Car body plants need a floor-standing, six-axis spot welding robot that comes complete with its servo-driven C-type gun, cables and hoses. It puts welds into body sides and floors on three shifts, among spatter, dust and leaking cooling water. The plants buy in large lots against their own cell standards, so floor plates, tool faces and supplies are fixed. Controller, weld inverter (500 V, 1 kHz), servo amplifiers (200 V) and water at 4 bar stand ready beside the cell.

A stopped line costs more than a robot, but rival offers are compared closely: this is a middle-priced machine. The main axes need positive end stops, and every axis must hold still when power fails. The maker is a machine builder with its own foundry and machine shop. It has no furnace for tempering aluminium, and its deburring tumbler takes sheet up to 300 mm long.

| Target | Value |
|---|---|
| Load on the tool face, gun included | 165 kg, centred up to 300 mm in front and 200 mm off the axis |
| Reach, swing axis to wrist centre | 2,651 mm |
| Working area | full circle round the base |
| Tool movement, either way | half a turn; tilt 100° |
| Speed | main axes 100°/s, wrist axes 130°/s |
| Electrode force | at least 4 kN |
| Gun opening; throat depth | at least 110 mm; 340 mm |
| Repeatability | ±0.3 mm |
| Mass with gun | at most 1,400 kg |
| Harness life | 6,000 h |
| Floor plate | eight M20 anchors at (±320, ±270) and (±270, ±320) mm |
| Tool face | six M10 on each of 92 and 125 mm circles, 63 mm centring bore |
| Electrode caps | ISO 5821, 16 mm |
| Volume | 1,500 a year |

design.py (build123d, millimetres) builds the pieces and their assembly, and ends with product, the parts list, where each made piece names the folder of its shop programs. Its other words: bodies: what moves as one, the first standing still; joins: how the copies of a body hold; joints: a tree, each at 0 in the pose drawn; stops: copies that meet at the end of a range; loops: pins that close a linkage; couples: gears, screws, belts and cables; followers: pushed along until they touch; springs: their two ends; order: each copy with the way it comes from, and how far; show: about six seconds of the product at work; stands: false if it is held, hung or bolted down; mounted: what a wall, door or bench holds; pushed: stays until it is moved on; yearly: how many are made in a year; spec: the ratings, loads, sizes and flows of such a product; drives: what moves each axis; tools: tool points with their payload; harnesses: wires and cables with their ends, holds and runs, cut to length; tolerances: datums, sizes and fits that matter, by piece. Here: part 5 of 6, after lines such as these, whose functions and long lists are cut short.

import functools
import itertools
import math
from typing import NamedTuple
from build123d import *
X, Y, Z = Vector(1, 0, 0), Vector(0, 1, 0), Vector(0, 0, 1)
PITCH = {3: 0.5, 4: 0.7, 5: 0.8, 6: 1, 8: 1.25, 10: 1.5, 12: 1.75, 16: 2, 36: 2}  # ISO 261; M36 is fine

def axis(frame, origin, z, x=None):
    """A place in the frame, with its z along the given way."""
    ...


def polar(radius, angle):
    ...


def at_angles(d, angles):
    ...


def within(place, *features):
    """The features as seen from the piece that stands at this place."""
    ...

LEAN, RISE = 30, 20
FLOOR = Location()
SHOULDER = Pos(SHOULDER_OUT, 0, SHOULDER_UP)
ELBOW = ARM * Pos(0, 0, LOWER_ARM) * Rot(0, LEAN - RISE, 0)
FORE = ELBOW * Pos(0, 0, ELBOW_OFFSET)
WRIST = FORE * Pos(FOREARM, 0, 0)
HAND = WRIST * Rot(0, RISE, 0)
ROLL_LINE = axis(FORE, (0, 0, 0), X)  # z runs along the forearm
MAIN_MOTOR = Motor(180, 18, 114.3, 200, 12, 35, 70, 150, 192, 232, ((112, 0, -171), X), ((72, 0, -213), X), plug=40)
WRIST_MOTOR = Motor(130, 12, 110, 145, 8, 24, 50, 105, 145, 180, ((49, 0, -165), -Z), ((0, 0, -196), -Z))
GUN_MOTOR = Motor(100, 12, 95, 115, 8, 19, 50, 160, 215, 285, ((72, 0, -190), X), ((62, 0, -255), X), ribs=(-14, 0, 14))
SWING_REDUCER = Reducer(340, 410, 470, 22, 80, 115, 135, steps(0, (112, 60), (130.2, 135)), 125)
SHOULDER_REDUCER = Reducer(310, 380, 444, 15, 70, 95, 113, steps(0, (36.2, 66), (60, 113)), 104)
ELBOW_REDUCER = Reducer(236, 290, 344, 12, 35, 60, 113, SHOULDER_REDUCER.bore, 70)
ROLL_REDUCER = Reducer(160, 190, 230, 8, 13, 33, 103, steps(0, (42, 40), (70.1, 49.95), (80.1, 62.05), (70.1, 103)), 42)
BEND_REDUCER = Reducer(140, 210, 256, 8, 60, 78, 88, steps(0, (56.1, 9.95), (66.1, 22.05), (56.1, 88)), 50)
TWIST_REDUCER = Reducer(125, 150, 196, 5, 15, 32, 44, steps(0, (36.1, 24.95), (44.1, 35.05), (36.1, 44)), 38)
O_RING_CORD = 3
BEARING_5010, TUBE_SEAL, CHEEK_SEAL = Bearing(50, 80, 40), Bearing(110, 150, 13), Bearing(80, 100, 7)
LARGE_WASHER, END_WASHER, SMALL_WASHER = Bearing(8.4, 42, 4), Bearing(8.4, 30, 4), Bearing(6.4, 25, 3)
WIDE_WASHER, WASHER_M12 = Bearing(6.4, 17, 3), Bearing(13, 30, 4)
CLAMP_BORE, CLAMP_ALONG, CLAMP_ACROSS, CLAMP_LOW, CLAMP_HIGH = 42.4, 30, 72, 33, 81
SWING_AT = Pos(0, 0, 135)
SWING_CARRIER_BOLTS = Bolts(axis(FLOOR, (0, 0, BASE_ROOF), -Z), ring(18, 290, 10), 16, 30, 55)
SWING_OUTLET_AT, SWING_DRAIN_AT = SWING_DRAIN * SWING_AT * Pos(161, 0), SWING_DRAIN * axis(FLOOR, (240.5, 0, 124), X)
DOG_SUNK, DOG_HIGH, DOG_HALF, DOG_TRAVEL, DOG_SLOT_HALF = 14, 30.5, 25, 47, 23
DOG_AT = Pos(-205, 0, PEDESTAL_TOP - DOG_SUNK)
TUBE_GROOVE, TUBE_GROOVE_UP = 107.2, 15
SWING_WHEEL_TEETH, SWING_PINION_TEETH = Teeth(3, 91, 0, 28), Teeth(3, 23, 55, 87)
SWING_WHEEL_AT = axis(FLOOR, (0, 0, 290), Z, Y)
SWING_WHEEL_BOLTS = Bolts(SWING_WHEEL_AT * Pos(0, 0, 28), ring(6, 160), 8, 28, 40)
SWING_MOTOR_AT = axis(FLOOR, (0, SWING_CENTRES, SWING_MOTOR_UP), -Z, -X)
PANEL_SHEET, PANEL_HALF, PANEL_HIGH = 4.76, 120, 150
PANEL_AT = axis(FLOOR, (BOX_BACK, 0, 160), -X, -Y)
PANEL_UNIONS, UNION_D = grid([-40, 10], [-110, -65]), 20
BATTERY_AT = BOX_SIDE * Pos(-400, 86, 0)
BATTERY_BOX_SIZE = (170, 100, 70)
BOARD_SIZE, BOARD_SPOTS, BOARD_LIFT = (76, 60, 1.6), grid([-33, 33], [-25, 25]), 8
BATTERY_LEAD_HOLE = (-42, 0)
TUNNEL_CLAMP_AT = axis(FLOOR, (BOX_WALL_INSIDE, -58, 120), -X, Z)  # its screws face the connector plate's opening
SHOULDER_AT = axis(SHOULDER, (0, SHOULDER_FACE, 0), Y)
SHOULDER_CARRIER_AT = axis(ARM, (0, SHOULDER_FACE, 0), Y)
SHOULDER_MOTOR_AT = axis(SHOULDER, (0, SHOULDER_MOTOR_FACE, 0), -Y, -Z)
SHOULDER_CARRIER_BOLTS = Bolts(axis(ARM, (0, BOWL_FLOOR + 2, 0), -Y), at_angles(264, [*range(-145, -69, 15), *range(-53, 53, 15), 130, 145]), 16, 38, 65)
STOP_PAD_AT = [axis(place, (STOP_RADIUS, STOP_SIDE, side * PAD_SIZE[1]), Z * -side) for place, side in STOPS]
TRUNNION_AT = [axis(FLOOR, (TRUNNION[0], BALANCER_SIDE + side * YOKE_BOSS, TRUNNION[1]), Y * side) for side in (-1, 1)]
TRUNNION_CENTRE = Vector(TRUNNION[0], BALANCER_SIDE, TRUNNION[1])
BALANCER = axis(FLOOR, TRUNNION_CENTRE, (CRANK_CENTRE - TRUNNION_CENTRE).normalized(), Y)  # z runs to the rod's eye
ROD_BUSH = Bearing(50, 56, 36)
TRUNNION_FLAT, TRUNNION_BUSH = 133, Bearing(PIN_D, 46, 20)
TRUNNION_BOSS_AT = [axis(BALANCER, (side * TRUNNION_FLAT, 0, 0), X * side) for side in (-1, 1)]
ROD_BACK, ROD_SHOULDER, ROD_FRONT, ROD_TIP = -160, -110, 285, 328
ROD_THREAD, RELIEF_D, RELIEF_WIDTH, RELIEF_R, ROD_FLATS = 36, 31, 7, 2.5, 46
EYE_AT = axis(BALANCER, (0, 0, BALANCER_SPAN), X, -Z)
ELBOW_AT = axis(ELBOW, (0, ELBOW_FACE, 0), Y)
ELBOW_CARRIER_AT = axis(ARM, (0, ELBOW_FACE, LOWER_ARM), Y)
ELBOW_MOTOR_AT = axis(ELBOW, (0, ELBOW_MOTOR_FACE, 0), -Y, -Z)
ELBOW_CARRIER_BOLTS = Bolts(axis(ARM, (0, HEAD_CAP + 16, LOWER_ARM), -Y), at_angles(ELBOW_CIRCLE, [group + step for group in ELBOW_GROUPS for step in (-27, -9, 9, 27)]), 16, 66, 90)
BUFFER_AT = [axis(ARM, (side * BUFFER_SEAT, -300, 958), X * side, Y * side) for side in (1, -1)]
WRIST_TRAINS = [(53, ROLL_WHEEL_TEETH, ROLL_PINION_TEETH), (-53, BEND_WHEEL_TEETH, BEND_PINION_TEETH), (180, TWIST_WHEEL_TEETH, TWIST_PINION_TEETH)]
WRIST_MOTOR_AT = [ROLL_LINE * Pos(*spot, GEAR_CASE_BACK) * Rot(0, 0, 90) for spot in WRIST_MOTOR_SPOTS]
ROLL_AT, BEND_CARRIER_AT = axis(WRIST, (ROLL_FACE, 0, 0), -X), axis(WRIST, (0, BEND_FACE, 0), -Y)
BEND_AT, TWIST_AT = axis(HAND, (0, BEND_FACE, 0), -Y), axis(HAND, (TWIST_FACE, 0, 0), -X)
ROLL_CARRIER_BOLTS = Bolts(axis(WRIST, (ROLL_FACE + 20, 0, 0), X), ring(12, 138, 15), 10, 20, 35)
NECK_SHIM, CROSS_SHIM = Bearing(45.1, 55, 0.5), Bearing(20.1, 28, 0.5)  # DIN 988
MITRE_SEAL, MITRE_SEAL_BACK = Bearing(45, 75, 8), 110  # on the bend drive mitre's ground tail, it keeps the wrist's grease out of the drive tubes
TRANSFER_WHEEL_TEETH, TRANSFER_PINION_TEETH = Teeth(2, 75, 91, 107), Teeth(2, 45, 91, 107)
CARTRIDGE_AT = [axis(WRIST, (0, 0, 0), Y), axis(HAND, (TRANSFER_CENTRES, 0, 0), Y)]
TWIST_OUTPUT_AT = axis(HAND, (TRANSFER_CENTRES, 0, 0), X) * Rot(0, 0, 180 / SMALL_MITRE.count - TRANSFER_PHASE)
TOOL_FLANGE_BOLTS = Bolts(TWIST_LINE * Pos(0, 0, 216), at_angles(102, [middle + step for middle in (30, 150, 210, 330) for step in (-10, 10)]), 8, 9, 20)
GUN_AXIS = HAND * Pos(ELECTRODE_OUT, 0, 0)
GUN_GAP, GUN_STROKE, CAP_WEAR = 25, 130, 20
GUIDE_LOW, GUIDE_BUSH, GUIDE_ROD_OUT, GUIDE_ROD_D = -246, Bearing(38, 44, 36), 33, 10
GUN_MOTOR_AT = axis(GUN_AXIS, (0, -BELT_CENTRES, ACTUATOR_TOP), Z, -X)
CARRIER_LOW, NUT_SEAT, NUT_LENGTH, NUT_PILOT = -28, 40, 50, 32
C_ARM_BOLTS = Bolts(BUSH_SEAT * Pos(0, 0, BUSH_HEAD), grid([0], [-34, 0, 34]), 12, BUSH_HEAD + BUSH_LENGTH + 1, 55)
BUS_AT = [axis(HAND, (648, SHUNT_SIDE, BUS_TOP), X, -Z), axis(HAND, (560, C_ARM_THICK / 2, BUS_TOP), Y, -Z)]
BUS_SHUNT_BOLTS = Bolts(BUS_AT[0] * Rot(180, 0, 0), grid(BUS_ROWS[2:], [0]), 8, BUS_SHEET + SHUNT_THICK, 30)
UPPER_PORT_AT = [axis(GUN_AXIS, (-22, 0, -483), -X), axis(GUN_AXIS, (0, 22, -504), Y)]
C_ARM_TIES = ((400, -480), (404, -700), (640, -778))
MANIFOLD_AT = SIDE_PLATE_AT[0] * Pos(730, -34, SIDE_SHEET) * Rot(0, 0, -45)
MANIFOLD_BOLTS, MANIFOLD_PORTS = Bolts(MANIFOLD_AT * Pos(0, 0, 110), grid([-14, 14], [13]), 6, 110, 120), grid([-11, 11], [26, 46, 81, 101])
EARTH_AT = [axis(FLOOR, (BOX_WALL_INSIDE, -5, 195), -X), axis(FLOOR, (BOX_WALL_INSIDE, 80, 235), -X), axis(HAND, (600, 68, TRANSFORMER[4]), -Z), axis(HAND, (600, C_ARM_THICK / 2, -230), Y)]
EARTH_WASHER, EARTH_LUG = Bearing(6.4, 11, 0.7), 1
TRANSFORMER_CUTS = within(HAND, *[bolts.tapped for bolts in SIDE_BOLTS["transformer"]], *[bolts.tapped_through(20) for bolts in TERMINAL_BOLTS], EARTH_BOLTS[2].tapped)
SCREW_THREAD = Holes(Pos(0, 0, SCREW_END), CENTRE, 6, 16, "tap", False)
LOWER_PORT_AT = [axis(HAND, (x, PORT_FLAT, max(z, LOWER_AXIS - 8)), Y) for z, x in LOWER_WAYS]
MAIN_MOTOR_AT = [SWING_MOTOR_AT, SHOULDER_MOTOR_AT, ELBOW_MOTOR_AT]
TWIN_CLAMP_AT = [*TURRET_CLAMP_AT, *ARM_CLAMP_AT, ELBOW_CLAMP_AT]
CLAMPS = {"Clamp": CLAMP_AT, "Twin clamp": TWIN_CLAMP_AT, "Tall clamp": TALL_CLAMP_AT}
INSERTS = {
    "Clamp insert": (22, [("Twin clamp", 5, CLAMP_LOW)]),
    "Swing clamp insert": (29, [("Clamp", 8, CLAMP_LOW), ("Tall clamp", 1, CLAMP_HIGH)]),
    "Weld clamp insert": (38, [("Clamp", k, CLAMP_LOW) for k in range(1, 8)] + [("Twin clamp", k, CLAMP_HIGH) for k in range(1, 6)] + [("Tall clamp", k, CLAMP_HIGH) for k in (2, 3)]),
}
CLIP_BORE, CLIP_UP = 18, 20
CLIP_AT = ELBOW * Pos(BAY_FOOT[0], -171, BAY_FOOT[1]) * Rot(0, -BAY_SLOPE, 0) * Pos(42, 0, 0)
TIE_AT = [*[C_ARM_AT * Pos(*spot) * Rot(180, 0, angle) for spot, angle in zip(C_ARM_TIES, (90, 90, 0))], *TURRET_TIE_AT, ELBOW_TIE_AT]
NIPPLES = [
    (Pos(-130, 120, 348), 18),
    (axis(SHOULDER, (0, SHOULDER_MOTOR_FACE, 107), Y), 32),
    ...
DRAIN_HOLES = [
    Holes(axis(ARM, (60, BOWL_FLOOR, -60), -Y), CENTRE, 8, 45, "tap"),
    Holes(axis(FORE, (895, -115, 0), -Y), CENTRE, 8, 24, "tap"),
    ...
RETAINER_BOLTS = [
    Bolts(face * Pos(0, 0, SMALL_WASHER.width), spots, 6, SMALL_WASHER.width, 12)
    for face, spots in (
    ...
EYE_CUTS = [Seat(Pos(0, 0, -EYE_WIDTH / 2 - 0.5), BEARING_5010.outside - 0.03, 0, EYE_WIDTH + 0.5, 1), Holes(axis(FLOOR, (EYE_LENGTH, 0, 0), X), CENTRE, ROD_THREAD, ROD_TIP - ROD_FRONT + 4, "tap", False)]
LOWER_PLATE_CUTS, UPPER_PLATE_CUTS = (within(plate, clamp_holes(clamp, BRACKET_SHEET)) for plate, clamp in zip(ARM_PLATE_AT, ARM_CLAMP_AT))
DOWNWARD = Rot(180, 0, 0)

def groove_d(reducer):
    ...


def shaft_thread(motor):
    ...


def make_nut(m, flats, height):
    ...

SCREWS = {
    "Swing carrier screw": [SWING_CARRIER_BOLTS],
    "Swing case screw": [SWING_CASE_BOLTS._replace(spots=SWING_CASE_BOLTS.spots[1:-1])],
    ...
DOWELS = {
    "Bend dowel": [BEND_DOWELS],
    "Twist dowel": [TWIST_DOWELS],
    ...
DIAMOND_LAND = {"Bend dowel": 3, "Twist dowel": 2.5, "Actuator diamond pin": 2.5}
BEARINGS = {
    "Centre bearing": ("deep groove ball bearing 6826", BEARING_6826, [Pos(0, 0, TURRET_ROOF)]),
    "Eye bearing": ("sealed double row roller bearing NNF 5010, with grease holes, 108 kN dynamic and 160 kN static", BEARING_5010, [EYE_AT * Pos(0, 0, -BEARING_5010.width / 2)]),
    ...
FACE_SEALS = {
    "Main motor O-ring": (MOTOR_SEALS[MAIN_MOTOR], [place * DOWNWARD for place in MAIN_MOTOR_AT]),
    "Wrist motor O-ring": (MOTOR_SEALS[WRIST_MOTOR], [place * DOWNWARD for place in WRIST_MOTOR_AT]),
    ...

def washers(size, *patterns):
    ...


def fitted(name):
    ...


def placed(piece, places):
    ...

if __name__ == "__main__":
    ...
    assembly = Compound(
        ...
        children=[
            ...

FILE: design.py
            *fitted("Rod guide screw"),  # Rod guide screw
            *fitted("Belt case screw"),  # Belt case screw
            *fitted("Lid screw"),  # Lid screw
            *fitted("Ball nut screw"),  # Ball nut screw
            *washers(WASHER_M12, C_ARM_BOLTS),  # C-arm washer
            *fitted("C-arm screw"),  # C-arm screw
            *fitted("Holder screw"),  # Holder screw
            *fitted("Shunt bar screw"),  # Shunt bar screw
            *fitted("Conductor screw"),  # Conductor screw
            *fitted("Shunt screw"),  # Shunt screw
            *placed(make_nut(8, 13, 6.8), [place * Pos(0, 0, -BUS_SHUNT_BOLTS.grip) * DOWNWARD for place in BUS_SHUNT_BOLTS.places]),  # Shunt nut
            *fitted("Manifold screw"),  # Manifold screw
        ]
    )


# ---------------------------------------------------------------- pieces

BLUE, BLACK, STEEL, ZINC = "#4a78d0 paint", "black paint", "steel", "zinc steel"
DUCTILE_IRON, CAST_ALUMINIUM = "ductile iron", "aluminium A356"  # the aluminium castings that carry the load go out to be tempered to T6
GEAR_STEEL, SHAFT_STEEL, WELDING_STEEL, MILD_STEEL = "case-hardening steel 16MnCr5", "steel C45", "structural steel S355", "mild steel S235"
ALUMINIUM, SHEET_ALUMINIUM, COPPER = "aluminium 6061-T6", "aluminium 5052-H32", "copper"  # the gun's arm, holders and shanks are of hard CuCrZr

MADE = {
    (DUCTILE_IRON, BLUE): ["Base", "Turret", "Lower arm", "Wrist base"],
    (CAST_ALUMINIUM, BLUE): ["Elbow housing", "Forearm", "Wrist fork", "Bend cover"],
    (CAST_ALUMINIUM, BLACK): ["Upper roll guard", "Lower roll guard", "Gun adapter"],
    (GEAR_STEEL, STEEL): [
        *["Swing wheel", "Swing pinion", "Roll wheel", "Roll pinion", "Bend wheel", "Bend pinion", "Twist wheel", "Twist pinion", "Transfer wheel", "Transfer pinion"],
        *["Bend drive mitre", "Bend output mitre", "Twist drive mitre", "Cross mitre", "Twist output mitre"],
        *["Roll shaft end", "Bend shaft end", "Twist shaft end"],
    ],
    (SHAFT_STEEL, STEEL): ["Cable tube", "Cartridge", "Cross spacer", "Neck spacer", "Eye spacer", "Spring plate"],
    (SHAFT_STEEL, BLUE): ["Trunnion pin", "Crank pin", "Rod eye"],
    (SHAFT_STEEL, "chrome"): ["Gun rod"],
    ("alloy steel 42CrMo4", "chrome"): ["Balancer rod"],
    ("alloy steel 42CrMo4", "blackened steel"): ["Striker", "Stop dog"],
    ("phosphor bronze", "bronze"): ["Nut carrier"],
    (SHAFT_STEEL, "yellow zinc"): ["Tool flange"],
    (WELDING_STEEL, STEEL): ["Roll tube", "Bend tube", "Twist tube"],
    (WELDING_STEEL, BLUE): ["Balancer tube", "Balancer head", "Balancer cap", "Trunnion boss"],
    ("spring steel", "blackened steel"): ["Outer spring", "Middle spring", "Inner spring"],  # 51CrV4, coiled hot, tempered and shot-peened
    (MILD_STEEL, BLACK): [
        *["Drum half", "Drum post", "Battery box"],
        *["Turret bracket", "Lower harness plate", "Upper harness plate", "Elbow bracket", "Loop plate", "Roll bar"],
    ],
    (MILD_STEEL, BLUE): ["Connector plate"],
    (ALUMINIUM, BLUE): ["Cheek cover"],
    (SHEET_ALUMINIUM, BLACK): ["Near sleeve", "Far sleeve"],
    ("rubber NBR", "black rubber"): ["Bend gasket", "Cheek gasket"],
    ("ABS", "black plastic"): ["Drum liner"],
    (ALUMINIUM, "aluminium"): ["Back plate", "Front plate", "Side plate", "Actuator housing", "Belt case", "Belt lid"],
    (ALUMINIUM, "dark grey anodised aluminium"): ["Rod guide"],
    (COPPER, "#8f6a5e copper"): ["C-arm"],
    (COPPER, "copper"): ["Bus bar", "Upper holder", "Lower holder", "Upper shank", "Lower shank", "Upper water tube", "Lower water tube"],
    ("brass C360", "brass"): ["Shunt bar"],
    ("phenolic laminate", "brown plastic"): ["Insulator", "Insulating bush", "Rod cup", "Holder pin"],
    ("FR4", "green"): ["Battery board"],
}
PIECES = {
    name: {"folder": name.lower().replace(" ", "_").replace("-", "_"), "material": material, "finish": finish}
    for (material, finish), names in MADE.items()
    for name in names
}


def thread(male, d, start, end, pitch=None):
    ends = [point if isinstance(point, Vector) else Z * point for point in (start, end)]
    return {"male": male, "d": d, "pitch": pitch or PITCH[d], "from": ends[0], "to": ends[1]}


def tapped(place, *holes):
    return [thread(False, hole.d, *[(hole.face * Pos(*spot, z)).position for z in (0, -hole.depth)]) for hole in within(place, *holes) for spot in hole.spots]


# Both rods are screwed home against their shoulders with thread locker
PIECES["Balancer rod"]["threads"] = [thread(True, ROD_THREAD, ROD_BACK, ROD_SHOULDER - RELIEF_WIDTH), thread(True, ROD_THREAD, ROD_FRONT + RELIEF_WIDTH, ROD_TIP)]
PIECES["Spring plate"]["threads"] = [thread(False, ROD_THREAD, ROD_SHOULDER, ROD_BACK)]
PIECES["Rod eye"]["threads"] = tapped(FLOOR, EYE_CUTS[1])
PIECES["Gun rod"]["threads"] = [thread(True, 33, CARRIER_LOW + 4, 12, 1.5)]
PIECES["Nut carrier"]["threads"] = [thread(False, 33, CARRIER_LOW, 14, 1.5)]


def buy(name, what, finish, material, grams=None, **more):
    PIECES[name] = {"bought": what, "finish": finish, "material": material, **({"grams": grams} if grams else {}), **more}


# Class 12.9, tightened as 8.8 in aluminium and copper; with thread locker, and with sealant where a hole opens into grease
for name, patterns in SCREWS.items():
    PIECES[name] = {"bought": f"ISO4762 M{patterns[0].m}x{patterns[0].length}", "finish": "blackened steel"}
for name in ("Shoulder case screw", "Shoulder carrier screw", "Pin screw", "Balancer cap screw", "Elbow case screw", "Elbow carrier screw", "Roll case screw", "Bend cover screw"):
    PIECES[name]["finish"] = BLUE
for name in ("Drum screw", "Sleeve screw", "Clamp screw", "Long clamp screw", "Side plate screw"):
    PIECES[name]["finish"] = ZINC
for name, (pins, *_) in DOWELS.items():
    if name in DIAMOND_LAND:
        buy(name, f"diamond locating pin {pins.d} x {pins.length}, hardened and ground", STEEL, "steel")
    else:
        PIECES[name] = {"bought": f"ISO2338 {pins.d}x{pins.length}"}

for name, (what, _, _) in BEARINGS.items():
    for part in ("inner", "outer"):
        buy(f"{name} {part}", what, STEEL, "steel")
PIECES["Nested bearing cage"] = PIECES["Nested bearing inner"]

# ratio, rated N m, and the grams of case, carrier and input gear
REDUCERS = {
    "Swing": (SWING_REDUCER, 45, 3920, (40000, 58000, 5000)),
    "Shoulder": (SHOULDER_REDUCER, 215, 5880, (30000, 44000, 1200)),
    "Elbow": (ELBOW_REDUCER, 201, 4900, (19000, 28000, 1200)),
    "Roll": (ROLL_REDUCER, 51, 1225, (6500, 8500, 1000)),
    "Bend": (BEND_REDUCER, 81, 1600, (11000, 7500, 1200)),
    "Twist": (TWIST_REDUCER, 81, 588, (3400, 3600, 200)),  # its drive shaft turns 1944 rpm at most, two thirds of the speed at which it would whirl
}
CARRIER_THREADS = {
    "Swing": tapped(SWING_AT, SWING_CARRIER_BOLTS.tapped),
    "Shoulder": tapped(SHOULDER_CARRIER_AT, SHOULDER_CARRIER_BOLTS.tapped),
    "Elbow": tapped(ELBOW_CARRIER_AT, ELBOW_CARRIER_BOLTS.tapped),
    "Roll": tapped(ROLL_AT, ROLL_CARRIER_BOLTS.tapped),
    "Bend": [],
    "Twist": tapped(TWIST_AT, TOOL_FLANGE_BOLTS.tapped),
}
for name, (reducer, ratio, torque, (case, carrier, gear)) in REDUCERS.items():
    what = f"cycloidal reducer {ratio}:1, {torque} N m, with main bearings" + (", sealed at both ends" if name == "Roll" else "")
    buy(f"{name} reducer case", what, BLUE, "steel", case)
    buy(f"{name} reducer carrier", what, "blackened steel", "steel", carrier, threads=CARRIER_THREADS[name])
    buy(f"{name} reducer input", what, STEEL, "steel", gear)
    buy(f"{name} reducer seal", what, "black rubber", "rubber NBR")
    buy(f"{name} O-ring", f"O-ring {groove_d(reducer):.0f} x {O_RING_CORD}", "black rubber", "rubber NBR")
buy("Bend reducer cap", PIECES["Bend reducer case"]["bought"], STEEL, "steel")
PIECES["Swing reducer input"]["threads"] = tapped(SWING_WHEEL_AT, SWING_WHEEL_BOLTS.tapped_through(17))

# kW, rated and peak N m, and the grams of stator, rotor, brake and encoder.
# The arm's motors give their rated torque up to 1500 rpm, and are wound to reach 4000 rpm for the seconds that a move lasts: 0.83 N m an ampere
MOTORS = {
    "Main": (MAIN_MOTOR, 5, 31.8, 79.5, (15000, 6200, 3000, 600)),
    "Wrist": (WRIST_MOTOR, 1.8, 11.5, 28.7, (6000, 2200, 1400, 300)),
    "Gun": (GUN_MOTOR, 1.5, 4.9, 14.7, (4200, 1500, 900, 300)),
}
MOTOR_PARTS = ("stator", "rotor", "brake", "encoder")
for name, (motor, power, _, _, masses) in MOTORS.items():
    for part, grams in itertools.zip_longest((*MOTOR_PARTS, "bearing"), masses):
        buy(f"{name} motor {part}", f"AC servo motor 200 V {power} kW with shaft seal, 24 V brake and absolute encoder", STEEL if part in ("rotor", "bearing") else BLACK, "steel", grams)
    PIECES[f"{name} motor rotor"]["threads"] = tapped(FLOOR, shaft_thread(motor))

for name, size in (("Large washer", LARGE_WASHER), ("Pinion washer", END_WASHER), ("End washer", SMALL_WASHER), ("Retainer washer", SMALL_WASHER), ("Gun motor washer", WIDE_WASHER), ("C-arm washer", WASHER_M12)):
    buy(name, f"hardened washer {size.bore} x {size.outside} x {size.width}", "blackened steel", "steel")
for name, shaft in (("Roll circlip", 54), ("Bend circlip", 29), ("Neck circlip", 45), ("Twist circlip", 25)):
    buy(name, f"circlip DIN 471, {shaft}", "blackened steel", "spring steel", flexible=True)
buy("Bore circlip", "circlip SB 42, for a bore", "blackened steel", "spring steel", flexible=True)
for name, size in (("Neck shim", NECK_SHIM), ("Cross shim", CROSS_SHIM)):
    buy(name, f"shim ring DIN 988, {size.bore:.0f} x {size.outside} x {size.width}", STEEL, "steel")
for name, size in (("Trunnion bush", TRUNNION_BUSH), ("Balancer bush", ROD_BUSH), ("Guide bush", GUIDE_BUSH)):
    buy(name, f"self-lubricating bronze bush {size.bore} x {size.outside} x {size.width}", "bronze", "phosphor bronze")
for name, size in (("Tube seal", TUBE_SEAL), ("Cheek seal", CHEEK_SEAL), ("Mitre seal", MITRE_SEAL)):
    buy(name, f"radial shaft seal {size.bore} x {size.outside} x {size.width}", "black rubber", "rubber NBR")
for name, (seal, _) in FACE_SEALS.items():
    buy(name, f"O-ring {seal.bore} x {seal.cord}", "black rubber", "rubber NBR")
buy("Tube O-ring", f"O-ring {TUBE_GROOVE:.0f} x {O_RING_CORD}", "black rubber", "rubber NBR")
buy("Stop pad", "polyurethane buffer 32 x 14 on an M8 stud", "#c9a070 plastic", "TPU", threads=[thread(True, 8, 0, -10)])
buy("Elbow buffer", "polyurethane buffer pad 50 x 90 x 12, with steel washers moulded in", "#c9a070 plastic", "TPU")
buy("Grease nipple", "grease nipple DIN 71412, M8", ZINC, "steel", threads=[thread(True, 8, 0, -7)])
buy("Hose nipple", "hose nipple M6 with dry sealant, for a push-on hose of 6 bore", "brass", "brass", threads=[thread(True, 6, 0, -7)])
buy("Drain plug", "taper screw plug M8 with dry sealant", ZINC, "steel", threads=[thread(True, 8, 0, -8)])
buy("Water plug", "brass taper screw plug M8 with dry sealant", "brass", "brass", threads=[thread(True, 8, 0, -8)])
buy("Earth washer", "toothed lock washer DIN 6798, M6", ZINC, "steel")
buy("Grommet", "ribbed rubber grommet 20 x 15", "black rubber", "rubber")
buy("Panel socket", "heavy-duty panel socket, size 10B", "grey paint", "aluminium", 180)
buy("Power socket", "heavy-duty panel socket, size 16B, 12 x 40 A, 690 V", "grey paint", "aluminium", 250)
buy("Water union", "bulkhead water union M20 x 1.5", "brass", "brass", threads=[thread(True, UNION_D, 0, -20, 1.5)])
buy("Union nut", "lock nut M20 x 1.5", "brass", "brass", threads=[thread(False, UNION_D, 0, 6, 1.5)])
for name, m, length in (("Board standoff", 3, BOARD_LIFT), ("Box standoff", 6, BATTERY_BOX_SIZE[2])):
    buy(name, f"hexagon spacer M{m} x {length}, male and female", ZINC, "steel", threads=[thread(True, m, 0, -2 * m), thread(False, m, length, length - 2 * m)])
buy("Clamp", f"split hose clamp {CLAMP_BORE}", "aluminium", "aluminium")
buy("Twin clamp", f"split hose clamp {CLAMP_BORE}, two stacked", "aluminium", "aluminium")
buy("Tall clamp", f"split hose clamp {CLAMP_BORE} on a riser", "aluminium", "aluminium")
for name, (bore, _) in INSERTS.items():
    buy(name, f"slit rubber insert {CLAMP_BORE} x {bore} for a hose clamp", "black rubber", "rubber")
buy("Tie mount", "cable tie saddle on an M6 stud", "black plastic", "PA6", threads=[thread(True, 6, 0, -8)])
buy("Cable clip", f"hinged cable clip {CLIP_BORE} on an M6 stud", "black plastic", "PA6", threads=[thread(True, 6, 0, -8)])

buy("Transformer", "1 kHz welding transformer with rectifier, 500 V, 90 kVA, water cooled, with thermostat", "aluminium", "aluminium", 30000, threads=tapped(FLOOR, *TRANSFORMER_CUTS))
buy("Water manifold", "cooling water manifold, two galleries of five ports", "aluminium", "aluminium")
buy("Shunt", "laminated copper shunt 40 x 10, of 0.2 mm leaves", "copper", "copper")
buy("Ball screw", "ball screw 20 x 10 with flanged nut", STEEL, "steel", threads=tapped(FLOOR, SCREW_THREAD))
buy("Ball nut", "ball screw 20 x 10 with flanged nut", STEEL, "steel")
buy("Large pulley", "timing pulley HTD 5M, 48 teeth", "aluminium", "aluminium")
buy("Small pulley", "flanged timing pulley HTD 5M, 24 teeth", "aluminium", "aluminium")
buy("Belt", "timing belt HTD 455-5M-15", "black rubber", "rubber")
buy("Guide rod", "hardened and ground shaft 10 m6 x 520", STEEL, "steel")
buy("Rod scraper", "metal-cased rod wiper seal 38 x 48 x 7, with a brass lip against weld spatter", "black rubber", "rubber FKM")
buy("Electrode cap", "electrode cap ISO 5821, 16 x 20", "copper", "copper")
PIECES.update({"Flange dowel": {"bought": "ISO2338 10x16"}, "Shunt nut": {"bought": "ISO4032 M8"}})

# Each pair is screwed together on the bench, and its dowel holes are reamed through the first piece into the second.
# It is then parted, washed and kept as a set
REAMED_TOGETHER = [["Back plate", "Gun adapter"], ["Side plate", "Front plate"], ["Side plate", "Back plate"]]

# ---------------------------------------------------------------- order of assembly, bodies and joins

BODIES, JOINS = {"base": []}, []


def on(body, *names):
    """The copies, entered in their body. A name without a number is the first copy."""
    copies = [name if name.rpartition("-")[2].isdigit() else f"{name}-1" for name in names]
    BODIES.setdefault(body, []).extend(copies)
    return copies


def several(name, count, first=1):
    return [f"{name}-{first + k}" for k in range(count)]


def out(place):
    return Plane(place).z_dir


def put(copies, way=None, travel=0, **joined):
    """One step. Each keyword is a join to the copy that it names."""
    JOINS.extend([copies[0], other, kind] for kind, other in joined.items())
    return {"put": copies, **({"from": way, "travel": travel} if travel else {})}


def aside(name, way, travel, *work):
    return [{"group": name, "steps": list(work)}, put([f"@{name}"], way, travel)]


def screw_in(body, name, *which):
    """A step for each of these patterns of screws; for all of them, if none is given."""
    patterns, work = SCREWS[name], []
    for k in which or range(len(patterns)):
        bolts, first = patterns[k], 1 + sum(len(earlier.spots) for earlier in patterns[:k])
        work.append(put(on(body, *several(name, len(bolts.spots), first)), out(bolts.face), bolts.length + 2))
    return work


def dowel_in(body, name, seat, which=0):
    pins = DOWELS[name][which]
    return [put(on(body, copy), out(pins.face), pins.length + 15, press=seat) for copy in several(name, len(pins.spots), 1 + which * len(pins.spots))]


def one_by_one(work):
    return [{**step, "put": [copy]} for step in work for copy in step["put"]]


def bearing(name, number, shaft, housing, way, travel, cage=None):
    """shaft and housing: the body and the copy that each ring is pressed on or into."""
    rings = []
    for part, (body, seat) in (("inner", shaft), ("outer", housing)):
        rings += on(body, f"{name} {part}-{number}")
        JOINS.append([rings[-1], seat, "press"])  # a ring that has to slide on in assembly has a close fit and retaining compound
    return put(rings + (on(cage, f"{name} cage-{number}") if cage else []), way, travel)


def reducer_unit(name, place, case, carrier, gear=None):
    parts = on(case, f"{name} reducer case", f"{name} reducer seal") + on(carrier, f"{name} reducer carrier")
    reducer = REDUCERS[name][0]
    return [
        put(parts + (on(gear, f"{name} reducer input") if gear else [])),
        put(on(case, f"{name} O-ring"), out(place) * (1 if reducer.o_ring > reducer.flange_to else -1), 60),
    ]


CAGES = {"bend rotor": ("bend rotor cage", "bend rotor cage"), "twist rotor": ("twist rotor cage 1", "twist rotor cage 2")}


def motor_unit(name, number, body, rotor):
    parts = [copy for part in MOTOR_PARTS for copy in on(rotor if part == "rotor" else body, f"{name} motor {part}-{number}")]
    for cage, copy in zip(CAGES.get(rotor, (body, body)), several(f"{name} motor bearing", 2, 2 * number - 1)):
        parts += on(cage, copy)
    return put(parts)


def geared_motor(joint, motor, number, body, place, washer, screw):
    """A motor with its pinion keyed and clamped on, put into its seat."""
    rotor, way = f"{joint} rotor", out(place)
    return [o_ring(body, f"{motor} motor", number)] + aside(
        f"{joint} motor", -way, 150,
        motor_unit(motor, number, body, rotor),
        put(on(rotor, f"{joint.title()} pinion"), way, 80),
        put(on(rotor, washer), way, 80),
        *screw_in(rotor, "Pinion screw", screw),
    )


def direct_motor(joint, number, body):
    """A motor with the reducer's input gear on its shaft."""
    rotor, way = f"{joint} rotor", out(MAIN_MOTOR_AT[number - 1])
    return [o_ring(body, "Main motor", number)] + aside(
        f"{joint} motor", -way, 230,
        motor_unit("Main", number, body, rotor),
        put(on(rotor, f"{joint.title()} reducer input"), way, 80),
        *screw_in(rotor, "Input gear screw", number - 2),
    ) + screw_in(body, "Main motor screw", number - 1)


def drive_shaft(name, way):
    """After welding it is straightened to 0.1 and balanced."""
    body, tube = f"{name.lower()} shaft", f"{name} tube-1"
    return aside(
        body, way, 1100,
        put(on(body, tube)),
        put(on(body, f"{name} shaft end-1"), -FORWARD, 20, weld=tube),
        put(on(body, f"{name} shaft end-2"), FORWARD, 20, weld=tube),
    )


def cross_shaft(number, body, *outside):
    """outside: what is pressed onto the bare cartridge, while its shoulder lies on the anvil."""
    shaft, mitre, cartridge = f"cross shaft {number}", f"Cross mitre-{number}", f"Cartridge-{number}"
    return aside(
        f"cartridge {number}", Y, 130,
        put(on(body, cartridge)),
        *outside,
        bearing("Cross bearing", 2 * number - 1, (shaft, mitre), (body, cartridge), -Y, 20),
        *aside(shaft, -Y, 80, put(on(shaft, mitre)), put(on(shaft, f"Cross shim-{number}"), Y, 80)),
        put(on(shaft, f"Cross spacer-{number}"), Y, 70),
        bearing("Cross bearing", 2 * number, (shaft, mitre), (body, cartridge), Y, 50),
    ) + screw_in(body, "Cartridge screw", number - 1)


def end_washer(body, number, way):
    return [put(on(body, f"End washer-{number}"), way, 30), *screw_in(body, "End screw", number - 1)]


def retainers(body, which):
    bolts, first = RETAINER_BOLTS[which], 1 + sum(len(earlier.spots) for earlier in RETAINER_BOLTS[:which])
    return [put(on(body, *several("Retainer washer", len(bolts.spots), first)), out(bolts.face), 40), *screw_in(body, "Retainer screw", which)]


def o_ring(body, name, number=1):
    return put(on(body, f"{name} O-ring-{number}"), out(FACE_SEALS[f"{name} O-ring"][1][number - 1]), 80)


def lining(name, number):
    """The inserts of a clamp, by their heights."""
    return {seat[2]: f"{insert}-{k}" for insert, (_, seats) in INSERTS.items() for k, seat in enumerate(seats, 1) if seat[:2] == (name, number)}


def clamp(body, name, number):
    place, copy = CLAMPS[name][number - 1], f"{name}-{number}"
    screw, screws_from = {"Clamp": ("Clamp screw", 0), "Twin clamp": ("Long clamp screw", 0), "Tall clamp": ("Long clamp screw", len(TWIN_CLAMP_AT))}[name]
    lined = [put(on(body, copy)), *[put(on(body, insert), Plane(place).x_dir, 40, clamp=copy) for insert in lining(name, number).values()]]
    return aside(f"{name.lower()} {number}", out(place), 130 if place is TUNNEL_CLAMP_AT else 30, *lined) + screw_in(body, screw, screws_from + number - 1)


def earth(body, number, travel):
    return [put(on(body, f"Earth washer-{number}"), out(EARTH_AT[number - 1]), travel), *screw_in(body, "Earth screw", number - 1)]


def nipple(body, number):
    return put(on(body, f"Grease nipple-{number}"), out(NIPPLES[number - 1][0]), 15)


def drum_half(number, way):
    half = f"Drum half-{number}"
    return aside(f"drum {number}", way, 350, put(on("base", half)), put(on("base", f"Drum liner-{number}"), -way, 350, glue=half))


FORWARD, TO_EYE = out(ROLL_LINE), out(BALANCER)
BASE_STEPS = [
    put(on("base", "Base")),
    put(on("base", "Cable tube", *several("Drum post", 4)), Z, 30),
    *screw_in("base", "Post screw"),
    put(on("base", "Tube O-ring"), Z, 240),
    o_ring("base", "Drain"),
    put(on("base", "Drain plug-11"), out(SWING_DRAIN_AT), 15),
    put(on("stop dog", "Stop dog"), Z, 30),
    *aside(
        "turret", Z, 300,
        put(on("turret", "Turret")),
        put(on("turret", "Tube seal"), -Z, 130, press="Turret-1"),
        *aside(
            "swing reducer", -Z, 130,
            *reducer_unit("Swing", SWING_AT, "turret", "base", "swing input"),
            put(on("swing input", "Swing wheel"), Z, 70),
            *screw_in("swing input", "Swing wheel screw"),
            bearing("Centre bearing", 1, ("swing input", "Swing reducer input-1"), ("turret", "Turret-1"), Z, 30),
        ),
        *screw_in("turret", "Swing case screw"),
        put(on("turret", "Striker"), -Z, 70),
        *screw_in("turret", "Striker screw"),
    ),
    *screw_in("base", "Swing carrier screw"),
    *geared_motor("swing", "Main", 1, "turret", SWING_MOTOR_AT, "Large washer", 0),
    *screw_in("turret", "Main motor screw", 0),
    *[put(on("turret", f"Stop pad-{k}"), out(place), 20) for k, place in enumerate(STOP_PAD_AT, 1)],
]
LOWER_ARM_STEPS = [
    *aside("shoulder reducer", -Y, 60, *reducer_unit("Shoulder", SHOULDER_AT, "turret", "lower arm")),
    *screw_in("turret", "Shoulder case screw"),
    *aside("lower arm", -Y, 80, put(on("lower arm", "Lower arm")), o_ring("lower arm", "Hub"), o_ring("lower arm", "Head")),
    *one_by_one(screw_in("lower arm", "Shoulder carrier screw")),
    put(on("lower arm", "Drain plug"), -Y, 20),
    *[put(on("lower arm", f"Elbow buffer-{k}"), out(place), 20) for k, place in enumerate(BUFFER_AT, 1)],
    *screw_in("lower arm", "Buffer screw"),
    *direct_motor("shoulder", 2, "turret"),
    *aside(
        "balancer", -TO_EYE, 700,
        put(on("balancer", "Balancer tube")),
        put(on("balancer", "Balancer head"), TO_EYE, 20, weld="Balancer tube-1"),
        *[put(on("balancer", f"Trunnion boss-{k}"), out(place), 20, weld="Balancer tube-1") for k, place in enumerate(TRUNNION_BOSS_AT, 1)],
        *[put(on("balancer", f"Trunnion bush-{k}"), out(place), 30, press=f"Trunnion boss-{k}") for k, place in enumerate(TRUNNION_BOSS_AT, 1)],
        put(on("balancer", "Balancer bush"), TO_EYE, 50, press="Balancer head-1"),
        put(on("balancer", "Outer spring", "Middle spring", "Inner spring"), -TO_EYE, 420),
        *aside(
            "spring rod", -TO_EYE, 560,
            put(on("balancer rod", "Balancer rod")),
            put(on("balancer rod", "Spring plate"), -TO_EYE, 70),
        ),
        put(on("balancer rod", "Rod eye"), TO_EYE, 50),  # a press holds the springs shut until the cap and its jack screws are on
        bearing("Eye bearing", 1, ("lower arm", "Crank pin-1"), ("balancer rod", "Rod eye-1"), -Y, 50),
        *[put(on("lower arm", f"Eye spacer-{k}"), out(EYE_AT) * side, 15) for k, side in enumerate((1, -1), 1)],
        put(on("balancer", "Balancer cap"), -TO_EYE, 20),
        *screw_in("balancer", "Balancer cap screw"),
    ),
    *[put(on("turret", f"Trunnion pin-{k}"), out(place), 60) for k, place in enumerate(TRUNNION_AT, 1)],
    *screw_in("turret", "Pin screw", 0, 1),
    put(on("lower arm", "Crank pin"), -Y, 130),
    *screw_in("lower arm", "Pin screw", 2),
    nipple("lower arm", 6),
]
NECK_STEPS = [
    put(on("wrist", "Wrist base")),
    *aside(
        "neck gears", -FORWARD, 220,
        put(on("bend shaft", "Bend drive mitre")),
        put(on("bend shaft", "Neck shim"), -FORWARD, 90),
        *[bearing("Neck bearing", k, ("bend shaft", "Bend drive mitre-1"), ("wrist", "Wrist base-1"), -FORWARD, 90) for k in (1, 2)],
        put(on("bend shaft", "Neck circlip"), -FORWARD, 50),
        *aside(
            "nested gear", FORWARD, 60,
            put(on("twist shaft", "Twist drive mitre")),
            *[bearing("Nested bearing", k, ("twist shaft", "Twist drive mitre-1"), ("bend shaft", "Bend drive mitre-1"), -FORWARD, 40, "twist shaft cage") for k in (1, 2)],
            put(on("twist shaft", "Twist circlip"), -FORWARD, 30),
        ),
    ),
    *aside("neck spacer", -FORWARD, 130, put(on("wrist", "Neck spacer")), put(on("wrist", "Mitre seal"), FORWARD, 30, press="Neck spacer-1")),
    *[o_ring("wrist", name) for name in ("Neck", "Wrist hub", "Cartridge")],
    put(on("wrist", "Drain plug-8"), out(DRAIN_HOLES[5].face), 15),
]
WRIST_STEPS = [
    put(on("fork", "Wrist fork"), X, 260),
    put(on("fork", "Cheek seal"), Y, 70, press="Wrist fork-1"),
    # The bearing is pressed onto its cartridge on the bench, and both drop into the warmed cheek
    *cross_shaft(1, "wrist", bearing("Cheek bearing", 1, ("wrist", "Cartridge-1"), ("fork", "Wrist fork-1"), Y, 20)),
    *retainers("fork", 1),
    *dowel_in("wrist", "Bend dowel", "Wrist base-1"),
    *aside(
        "bend reducer", -Y, 150,
        *reducer_unit("Bend", BEND_AT, "fork", "wrist", "bend input"),
        put(on("bend input", "Bend output mitre"), Y, 50),
        *screw_in("bend input", "Bend input screw"),
    ),
    *screw_in("wrist", "Bend carrier screw"),
    *screw_in("fork", "Bend case screw"),
    put(on("fork", "Bend reducer cap"), -Y, 30),
    put(on("fork", "Bend gasket"), -Y, 20),
    put(on("fork", "Bend cover"), -Y, 20),
    *screw_in("fork", "Bend cover screw"),
    *cross_shaft(2, "fork"),
    put(on("cross shaft 1", "Transfer wheel"), Y, 50),
    *end_washer("cross shaft 1", 1, Y),
    put(on("cross shaft 2", "Transfer pinion"), Y, 50),
    *end_washer("cross shaft 2", 2, Y),
    put(on("fork", "Cheek gasket"), Y, 20),
    put(on("fork", "Cheek cover"), Y, 20),
    *screw_in("fork", "Cheek screw"),
    *aside(
        "twist reducer", X, 60,
        *reducer_unit("Twist", TWIST_AT, "fork", "gun", "twist input"),
        *dowel_in("gun", "Twist dowel", "Twist reducer carrier-1"),  # with the carrier's back on the anvil
        put(on("twist input", "Twist output mitre"), -X, 40),
        *screw_in("twist input", "End screw", 4),
    ),
    *screw_in("fork", "Twist case screw"),
    *aside("tool flange", X, 20, put(on("gun", "Tool flange")), o_ring("gun", "Flange")),
    *screw_in("gun", "Tool flange screw"),
]
FOREARM_STEPS = [
    put(on("forearm", "Forearm")),
    bearing("Roll shaft bearing", 1, ("roll shaft", "Roll shaft end-1"), ("forearm", "Forearm-1"), -FORWARD, 50),
    *retainers("forearm", 0),
    *drive_shaft("Roll", FORWARD),
    put(on("roll shaft", "Roll wheel"), -FORWARD, 60),
    put(on("roll shaft", "Roll circlip"), -FORWARD, 20),
    *aside("roll reducer", FORWARD, 100, *reducer_unit("Roll", ROLL_AT, "forearm", "wrist", "roll shaft")),
    *screw_in("forearm", "Roll case screw"),
    *aside("wrist base", FORWARD, 40, *NECK_STEPS),
    *one_by_one(screw_in("wrist", "Roll carrier screw")),
    *WRIST_STEPS,
    *drive_shaft("Bend", -FORWARD),
    bearing("Bend shaft bearing", 1, ("bend shaft", "Bend shaft end-1"), ("roll shaft", "Roll shaft end-1"), -FORWARD, 60),
    put(on("roll shaft", "Bore circlip"), -FORWARD, 50),
    put(on("bend shaft", "Bend wheel"), -FORWARD, 50),
    put(on("bend shaft", "Bend circlip"), -FORWARD, 20),
    *drive_shaft("Twist", -FORWARD),
]
UPPER_ARM_STEPS = [
    *aside(
        "upper arm", Y, 100,
        put(on("forearm", "Elbow housing")),
        put(on("forearm", "Cable clip"), out(CLIP_AT), 15),
        put(on("forearm", *several("Drain plug", 2, 3)), -FORWARD, 15),
        put(on("forearm", *several("Drain plug", 2, 5)), Y, 15),
        *aside("elbow reducer", -Y, 140, *reducer_unit("Elbow", ELBOW_AT, "forearm", "lower arm")),
        *screw_in("forearm", "Elbow case screw"),
        # The wheel is pressed into its bearing on the bench, and both drop into the warmed housing; the shaft's spline slides in later
        *aside(
            "twist wheel", FORWARD, 130,
            put(on("twist shaft", "Twist wheel")),
            bearing("Twist wheel bearing", 1, ("twist shaft", "Twist wheel-1"), ("forearm", "Elbow housing-1"), -FORWARD, 20),
        ),
        o_ring("forearm", "Gear case"),
        *aside("forearm", FORWARD, 130, *FOREARM_STEPS),
        *one_by_one(screw_in("forearm", "Forearm screw")),
    ),
    *screw_in("lower arm", "Elbow carrier screw"),
    *direct_motor("elbow", 3, "forearm"),
    *[step for k, joint in enumerate(("roll", "bend", "twist"), 1) for step in geared_motor(joint, "Wrist", k, "forearm", WRIST_MOTOR_AT[k - 1], f"Pinion washer-{k}", k)],
    *screw_in("forearm", "Wrist motor screw"),
    *[nipple(body, k) for k, body in enumerate(("turret", "turret", "lower arm", "forearm", "fork"), 1)],
    *[put(on(body, f"Drain plug-{k}"), way, 20) for k, body, way in ((2, "forearm", -Y), (7, "turret", Z), (9, "fork", -Z), (10, "fork", Y))],
]
ACTUATOR_STEPS = [
    put(on("gun", "Actuator housing")),
    *[step for which in (0, 1) for pin in ("Actuator dowel", "Actuator diamond pin") for step in dowel_in("gun", pin, "Actuator housing-1", which)],
    put(on("gun", "Drain plug-12"), Y, 15),
    *aside(
        "rod guide", -Z, 530,
        put(on("gun", "Rod guide")),
        put(on("gun", "Guide bush"), Z, 50, press="Rod guide-1"),
        put(on("gun", "Rod scraper"), -Z, 20, press="Rod guide-1"),
        *[put(on("gun", rod), Z, 20, press="Rod guide-1") for rod in several("Guide rod", 2)],
    ),
    *screw_in("gun", "Rod guide screw"),
    *aside(
        "screw and rod", Z, 800,
        put(on("gun rod", "Nut carrier")),
        put(on("gun rod", "Gun rod"), -Z, 30),
        put(on("gun rod", "Ball nut") + on("ball screw", "Ball screw"), Z, 40),
        *screw_in("gun rod", "Ball nut screw"),
    ),
    *aside(
        "belt case", Z, 60,
        put(on("gun", "Belt case")),
        bearing("Thrust bearing", 1, ("ball screw", "Ball screw-1"), ("gun", "Belt case-1"), -Z, 30),
        *retainers("gun", 2),
    ),
    *screw_in("gun", "Belt case screw"),
    put(on("ball screw", "Large pulley"), Z, 60),
    *end_washer("ball screw", 3, Z),
    {**motor_unit("Gun", 1, "gun", "gun rotor"), "from": -Z, "travel": 70},
    put(on("gun", *several("Gun motor washer", 4)), -Z, 10),
    *screw_in("gun", "Gun motor screw"),
    *aside("belt", Z, 60, put(on("gun rotor", "Small pulley")), {"put": on("gun", "Belt"), "path": [-100 * Y, 30 * Z]}),
    *end_washer("gun rotor", 4, Z),
    put(on("gun", "Belt lid"), Z, 20),
    *screw_in("gun", "Lid screw"),
    put(on("gun rod", "Rod cup"), -Z, 40, press="Gun rod-1"),
    *aside("upper holder", -Z, 40, put(on("gun rod", "Upper holder"), press="Rod cup-1"), put(on("gun rod", "Upper water tube"), -Z, 80, solder="Upper holder-1")),
    put(on("gun rod", "Holder pin"), Y, 50),
    put(on("gun rod", "Shunt bar"), -Z, 130, clamp="Upper holder-1"),
    *screw_in("gun rod", "Shunt bar screw"),
    *[put(on("gun rod", f"Hose nipple-{k}"), out(place), 15) for k, place in enumerate(UPPER_PORT_AT, 1)],
    put(on("gun rod", "Upper shank"), -Z, 120, press="Upper holder-1"),  # shanks and caps seat on 1:10 tapers, and twist off
    put(on("gun rod", "Electrode cap-1"), -Z, 15, press="Upper shank-1"),
]
GUN_STEPS = [
    put(on("gun", "Flange dowel"), X, 20, press="Tool flange-1"),
    put(on("gun", "Gun adapter"), X, 20),
    *screw_in("gun", "Adapter screw"),
    put(on("gun", "Back plate"), X, 20),
    *dowel_in("gun", "Back plate dowel", "Gun adapter-1"),
    *screw_in("gun", "Back plate screw"),
    *aside(
        "gun", X, 60,
        put(on("gun", "Transformer")),
        *earth("gun", 3, 80),
        *[put(on("gun", f"Bus bar-{k}"), out(place), 20) for k, place in enumerate(BUS_AT, 1)],
        *screw_in("gun", "Conductor screw", 0, 1),
        *aside(
            "fixed arm", X, 330,
            put(on("gun", "C-arm")),
            put(on("gun", "Insulator"), X, 20),
            put(on("gun", "Front plate"), X, 20),
            put(on("gun", *several("Insulating bush", 3)), X, 40),
            put(on("gun", *several("C-arm washer", 3)), X, 40),
            *screw_in("gun", "C-arm screw"),
            *aside("lower holder", X, 80, put(on("gun", "Lower holder"), clamp="C-arm-1"), put(on("gun", "Lower water tube"), Z, 40, solder="Lower holder-1")),
            *screw_in("gun", "Holder screw"),
            put(on("gun", *several("Water plug", 2)), X, 15),
            put(on("gun", *several("Hose nipple", 2, 3)), Y, 15),
            put(on("gun", "Lower shank"), Z, 90, press="Lower holder-1"),
            put(on("gun", "Electrode cap-2"), Z, 15, press="Lower shank-1"),
            put(on("gun", *several("Tie mount", len(C_ARM_TIES))), Y, 15),
            *earth("gun", 4, 20),
        ),
        put(on("gun", "Side plate-1"), -Y, 30),
        put(on("gun", "Side plate-2"), Y, 30),
        *[step for which in (2, 3) for step in dowel_in("gun", "Side plate dowel", "Front plate-1", which)],
        *screw_in("gun", "Side plate screw", 1, 2, 4, 5),
        put(on("gun", "Shunt"), -Y, 60),
        *screw_in("gun", "Conductor screw", 2),
        *screw_in("gun", "Shunt screw"),
        put(on("gun", *several("Shunt nut", 2)), X, 15),
        *aside("actuator", X, 200, *ACTUATOR_STEPS),
        *screw_in("gun", "Actuator screw"),
        *screw_in("gun rod", "Conductor screw", 3),
        put(on("gun", "Water manifold"), -Y, 20),
        *screw_in("gun", "Manifold screw"),
    ),
    *[step for which in (0, 1) for step in dowel_in("gun", "Side plate dowel", "Back plate-1", which)],
    *screw_in("gun", "Side plate screw", 0, 3),
]
DRESS_STEPS = [
    put(on("turret", "Turret bracket"), -Y, 90),
    *screw_in("turret", "Turret bracket screw"),
    put(on("lower arm", "Lower harness plate", "Upper harness plate"), -Y, 20),
    *screw_in("lower arm", "Harness plate screw"),
    put(on("forearm", "Elbow bracket"), -Y, 20),
    put(on("forearm", "Loop plate"), FORWARD, 20),
    *screw_in("forearm", "Elbow bracket screw"),
    put(on("wrist", "Roll bar"), Y, 60),
    *screw_in("wrist", "Roll bar screw"),
    put(on("wrist", "Upper roll guard"), out(FORE), 120),
    put(on("wrist", "Lower roll guard"), -out(FORE), 120),
    *screw_in("wrist", "Roll guard screw"),
    *[step for k, body in enumerate(("base", "turret", "forearm", "wrist", "wrist", "fork", "gun", "base"), 1) for step in clamp(body, "Clamp", k)],
    *[step for k, body in enumerate(("turret", "turret", "lower arm", "lower arm", "forearm"), 1) for step in clamp(body, "Twin clamp", k)],
    *[step for k, body in enumerate(("turret", "forearm", "gun"), 1) for step in clamp(body, "Tall clamp", k)],
    put(on("turret", *several("Tie mount", 2, 4)), Z, 15),
    put(on("forearm", "Tie mount-6"), FORWARD, 15),
    put(on("base", *several("Board standoff", 4), *several("Box standoff", 2)), out(BATTERY_AT), 20),
    put(on("base", "Grommet"), out(BATTERY_AT), 25, press="Base-1"),
    *earth("base", 1, 130),
    *earth("base", 2, 130),
    put(on("base", "Battery board"), out(BATTERY_AT), 80),
    *screw_in("base", "Board screw"),
]
COVER_STEPS = [
    *aside(
        "connector plate", -X, 45,
        put(on("base", "Connector plate")),
        put(on("base", *several("Panel socket", 4), "Power socket", *several("Water union", 4)), -X, 30),
        put(on("base", *several("Union nut", 4)), X, 30),
        *screw_in("base", "Socket screw"),
    ),
    *screw_in("base", "Panel screw"),
    put(on("base", "Battery box"), out(BATTERY_AT), 80),
    *screw_in("base", "Battery box screw"),
    *drum_half(1, Y),
    *drum_half(2, -Y),
    *screw_in("base", "Drum screw"),
    put(on("forearm", "Near sleeve"), -Y, 170),
    put(on("forearm", "Far sleeve"), Y, 170),
    *screw_in("forearm", "Sleeve screw"),
]

# ---------------------------------------------------------------- axes and drives


def hinge(name, carrier, place, way, moves=None, **more):
    return {"name": name, "type": "hinge", "on": carrier, "moves": moves or name, "at": place.position, "axis": way, **more}


def couple(follows, drive, ratio, follower, driver, **more):
    return {"follows": follows, "drive": drive, "ratio": ratio, "between": [follower, driver], **more}


def reduction(joint, follows, sign, output="carrier"):
    name = joint.title()
    return couple(follows, joint, sign * REDUCERS[name][1], f"{name} reducer input-1", f"{name} reducer {output}-1", unit=True)


FIRST_STAGE = {
    "swing": SWING_WHEEL_TEETH.count / SWING_PINION_TEETH.count,
    **{joint: wheel.count / pinion.count for joint, (_, wheel, pinion) in zip(("roll", "bend", "twist"), WRIST_TRAINS)},
}
TRANSFER_RATIO, SCREW_LEAD, BELT_RATIO, EFFICIENCY = TRANSFER_PINION_TEETH.count / TRANSFER_WHEEL_TEETH.count, 10, 2, 0.8


def first_stage(joint, drive, cage=""):
    return couple(f"{joint} rotor{cage}", drive, -FIRST_STAGE[joint], f"{joint.title()} pinion-1", f"{joint.title()} wheel-1")


def drive(joint, motor, number, speed, **more):
    """The motor's torque through its gears, and no more than the reducer or the gun bears."""
    _, _, rated, peak, _ = MOTORS[motor]
    if joint == "squeeze":
        gain, limit, most = EFFICIENCY * BELT_RATIO * 2000 * math.pi / SCREW_LEAD, 4500, 6000
    else:
        _, ratio, limit, _ = REDUCERS[joint.title()]
        gain = EFFICIENCY * ratio * FIRST_STAGE.get(joint, 1) * (TRANSFER_RATIO if joint == "twist" else 1)
        most = 2.5 * limit  # in starting and stopping
    by = [f"{motor} motor {part}-{number}" for part in MOTOR_PARTS[:2]]
    return {"joint": joint, "by": by, "rated": round(min(rated * gain, limit)), "peak": round(min(peak * gain, most)), "speed": speed, "brake": True, **more}


JOINTS = [
    hinge("swing", "base", FLOOR, Z, "turret", range=[-180, 180]),
    hinge("shoulder", "turret", SHOULDER, Y, "lower arm", range=[LEAN - 60, LEAN + 76]),
    hinge("elbow", "lower arm", ELBOW, Y, "forearm", range=[-180, 56.5]),
    hinge("roll", "forearm", WRIST, FORWARD, "wrist", range=[-205, 205]),
    hinge("bend", "wrist", WRIST, Y, "fork", range=[-120 - RISE, 120 - RISE]),
    hinge("twist", "fork", HAND, X, "gun", range=[-200, 200]),
    {"name": "squeeze", "type": "slide", "on": "gun", "moves": "gun rod", "at": GUN_AXIS.position, "axis": Z, "range": [-GUN_GAP, GUN_STROKE - GUN_GAP]},
    hinge("balancer", "turret", BALANCER, Y),
    {"name": "balancer rod", "type": "slide", "on": "balancer", "moves": "balancer rod", "at": TRUNNION_CENTRE, "axis": TO_EYE},
    {"name": "stop dog", "type": "slide", "on": "base", "moves": "stop dog", "at": DOG_AT.position, "axis": Y, "range": [-DOG_TRAVEL, DOG_TRAVEL]},
    hinge("swing input", "turret", FLOOR, Z),
    hinge("swing rotor", "turret", SWING_MOTOR_AT, Z),
    hinge("shoulder rotor", "turret", SHOULDER_MOTOR_AT, Y),
    hinge("elbow rotor", "forearm", ELBOW_MOTOR_AT, Y),
    hinge("roll rotor", "forearm", WRIST_MOTOR_AT[0], FORWARD),
    hinge("roll shaft", "forearm", ROLL_AT, FORWARD),
    hinge("bend rotor cage", "forearm", WRIST_MOTOR_AT[1], FORWARD),
    hinge("bend rotor", "bend rotor cage", WRIST_MOTOR_AT[1], FORWARD),
    hinge("bend shaft", "wrist", WRIST, FORWARD),
    hinge("bend input", "wrist", WRIST, Y),
    hinge("twist rotor cage 1", "forearm", WRIST_MOTOR_AT[2], FORWARD),
    hinge("twist rotor cage 2", "twist rotor cage 1", WRIST_MOTOR_AT[2], FORWARD),
    hinge("twist rotor", "twist rotor cage 2", WRIST_MOTOR_AT[2], FORWARD),
    hinge("twist shaft cage", "wrist", WRIST, FORWARD),
    hinge("twist shaft", "twist shaft cage", WRIST, FORWARD),
    hinge("cross shaft 1", "fork", CARTRIDGE_AT[0], Y),  # its bearings sit in the wrist base, on the bend axis
    hinge("cross shaft 2", "fork", CARTRIDGE_AT[1], Y),
    hinge("twist input", "fork", TWIST_OUTPUT_AT, X),
    hinge("ball screw", "gun", GUN_AXIS, Z),
    hinge("gun rotor", "gun", GUN_MOTOR_AT, Z),
]
COUPLES = [
    reduction("swing", "swing input", 1),
    first_stage("swing", "swing input"),
    reduction("shoulder", "shoulder rotor", 1),
    reduction("elbow", "elbow rotor", -1),
    reduction("roll", "roll shaft", 1),
    first_stage("roll", "roll shaft"),
    reduction("bend", "bend input", -1, "cap"),
    couple("bend shaft", "bend input", -1, "Bend drive mitre-1", "Bend output mitre-1"),
    first_stage("bend", "bend shaft"),
    first_stage("bend", "roll", " cage"),
    reduction("twist", "twist input", 1),
    couple("cross shaft 2", "twist input", -1, "Cross mitre-2", "Twist output mitre-1"),
    couple("cross shaft 1", "cross shaft 2", -TRANSFER_RATIO, "Transfer wheel-1", "Transfer pinion-1"),
    couple("twist shaft", "cross shaft 1", 1, "Twist drive mitre-1", "Cross mitre-1"),
    couple("twist shaft cage", "bend", 1, "Twist drive mitre-1", "Cross mitre-1"),
    first_stage("twist", "twist shaft"),
    first_stage("twist", "roll", " cage 1"),
    first_stage("twist", "twist shaft cage", " cage 2"),
    couple("ball screw", "squeeze", -360 / SCREW_LEAD, "Ball screw-1", "Ball nut-1", unit=True),
    {"follows": "gun rotor", "drive": "ball screw", "between": ["Small pulley-1", "Large pulley-1"], "belt": "Belt-1"},
]

# ---------------------------------------------------------------- harnesses
#
# The controller and the weld inverter stand in cabinets of their own, and plug into the connector plate.
# Power socket, 12 x 40 A: three servo amplifiers, 200 V, 38 A for each main motor at rated torque and 96 A for seconds; and the base's earth.
# Socket 3, 18 x 16 A: three servo amplifiers, 200 V, 14 A for each wrist motor at rated torque and 35 A for seconds.
#           Phases and earths are single fine-stranded cores, loose in their sleeve, which bear the twist of axis 1.
#           Each bears its motor's rated current; all six motors at once may take 85% of it over the cycle.
# Socket 4, 42 x 10 A: six serial encoder inputs, each with 5 V 0.2 A, and six brake outputs, 24 V 1 A.
# Socket 1, 3 x 100 A: the weld inverter, 500 V 1 kHz, 50 A over the weld cycle, and the gun's earth; its frame is bonded to the base.
# Socket 2, 18 x 16 A: the gun's amplifier, 200 V 7 A, its brake output and encoder input, and the 24 V input of the thermostat.
# The battery board backs all seven encoders up with 3.6 V, through a fuse.
# Unions 1 and 2 feed the manifold's supply gallery, 3 and 4 drain its return. Each electrode and the transformer lie between the two.
# The cabinets hold the fuses and breakers. Their stop circuit cuts amplifiers and inverter, and the brakes fall in.

HOSES_AFTER, LAID_AFTER = (work[-1]["put"][-1] for work in (GUN_STEPS, DRESS_STEPS))
AXES = {"swing": ("Main", 1), "shoulder": ("Main", 2), "elbow": ("Main", 3), "roll": ("Wrist", 1), "bend": ("Wrist", 2), "twist": ("Wrist", 3)}
MOTOR_AT = {"Main": MAIN_MOTOR_AT, "Wrist": WRIST_MOTOR_AT, "Gun": [GUN_MOTOR_AT]}
MOTOR_CORES = {"Main": (10, 38), "Wrist": (2.5, 14), "Gun": (1.5, 7)}  # mm2, amps
ANGLED_PLUGS = {"elbow": FORWARD, "roll": -Y - out(FORE), "bend": -Y, "twist": -Y - out(FORE) / 2}
HOSE_D, JUMPER_D = 12, 10
SLEEVE, CONDUIT = "grey sleeve", "grey conduit 32"
THROUGH_GROMMET = [(*BATTERY_LEAD_HOLE, z) for z in (10, -22)]


def past(frame, *points):
    return [(frame * Pos(*point)).position for point in points]


def round_about(frame, radius, *points):
    """Points on a cylinder, each as (angle, z)."""
    return past(frame, *[(*polar(radius, angle), z) for angle, z in points])


def rolling_loop(frame, radius, start, turn, end, low, high):
    """Round the cylinder from the angle start to turn, over in a half circle, and back to end."""
    bend = (high - low) / 2
    bulge = math.copysign(math.degrees(bend / radius), turn - start)
    there, back = ([(angle + (turn - angle) * k / 5, z) for k in range(1, 5)] for angle, z in ((start, low), (end, high)))
    over = [(turn + bulge * out, low + bend * (1 + up)) for out, up in at_angles(2, range(-90, 91, 45))]
    return round_about(frame, radius, *there, *over, *back[::-1])


def clamped(name, number, up):
    place = {**CLAMPS, "Cable clip": [CLIP_AT]}[name][number - 1]
    return {"by": lining(name, number).get(up, f"{name}-{number}"), "at": (place * Pos(0, 0, up)).position, "along": Plane(place).x_dir}


def tied(number, bundle=18):
    place = TIE_AT[number - 1]
    return {"tie": f"Tie mount-{number}", "at": (place * Pos(0, 0, 8 + bundle / 2)).position, "along": Plane(place).x_dir}


def breakout(frame, at, along):
    place = axis(frame, at, Vector(along).normalized(), Vector(along).cross(X + Y + Z))
    return {"at": place.position, "along": out(place)}


def plugged(copy, by, place, **more):
    return {"on": copy, "by": by, "at": place.position, "out": out(place), **more}


def panel_socket(copy, spot, pins, amps):
    return plugged("Connector plate-1", f"heavy-duty {pins}", axis(PANEL_AT, (*spot, PANEL_SHEET - 16), -Z), drawn=copy, amps=amps, keyed="coding pins")


def earth_lug(number, way):
    place = EARTH_AT[number - 1] * Pos(0, 0, EARTH_WASHER.width)
    return {"on": f"Earth screw-{number}", "by": "ring M6", "at": place.position, "out": way, "row": out(place)}


def manifold_ports(*numbers):
    mouths = past(MANIFOLD_AT, *[(MANIFOLD_PORTS[k][0], -34, MANIFOLD_PORTS[k][1]) for k in numbers])
    pins = {"pins": {str(pin): mouth for pin, mouth in enumerate(mouths, 1)}} if len(mouths) > 1 else {}
    return {"on": "Water manifold-1", "by": "fitting", "at": sum(mouths, Vector()) / len(mouths), "out": -Plane(MANIFOLD_AT).y_dir, **pins}


def hose_nipple(number):
    return plugged(f"Hose nipple-{number}", "fitting", (UPPER_PORT_AT + LOWER_PORT_AT)[number - 1] * Pos(0, 0, 22))


def motor_plugs(joint, kind, number):
    motor, place = MOTORS[kind][0], MOTOR_AT[kind][number - 1]
    more = {"keyed": "insert turned for each axis", **({"exit": ANGLED_PLUGS[joint].normalized()} if joint in ANGLED_PLUGS else {})}
    return {
        f"{joint} motor": plugged(f"{kind} motor brake-{number}", f"M{motor.plug} 6", axis(place, *motor.power), **more),
        f"{joint} encoder": plugged(f"{kind} motor encoder-{number}", "M17 6", axis(place, *motor.signal), **more),
    }


def cable(kind, d, start, first_pin, end, cores):
    return {"kind": kind, "d": d, "from": start, "to": end, "cores": [[net, str(first_pin + k), str(k + 1), colour, amps] for k, (net, colour, amps) in enumerate(cores)]}


def motor_cores(joint, kind):
    return [*[(f"{joint} {phase}", colour, MOTOR_CORES[kind][1]) for phase, colour in zip("UVW", ("brown", "black", "grey"))], ("PE", "green-yellow", 0)]


def brake_cores(joint):
    return [(f"{joint} brake+", "red 0.75 mm2", 1), (f"{joint} brake-", "blue 0.75 mm2", 1)]
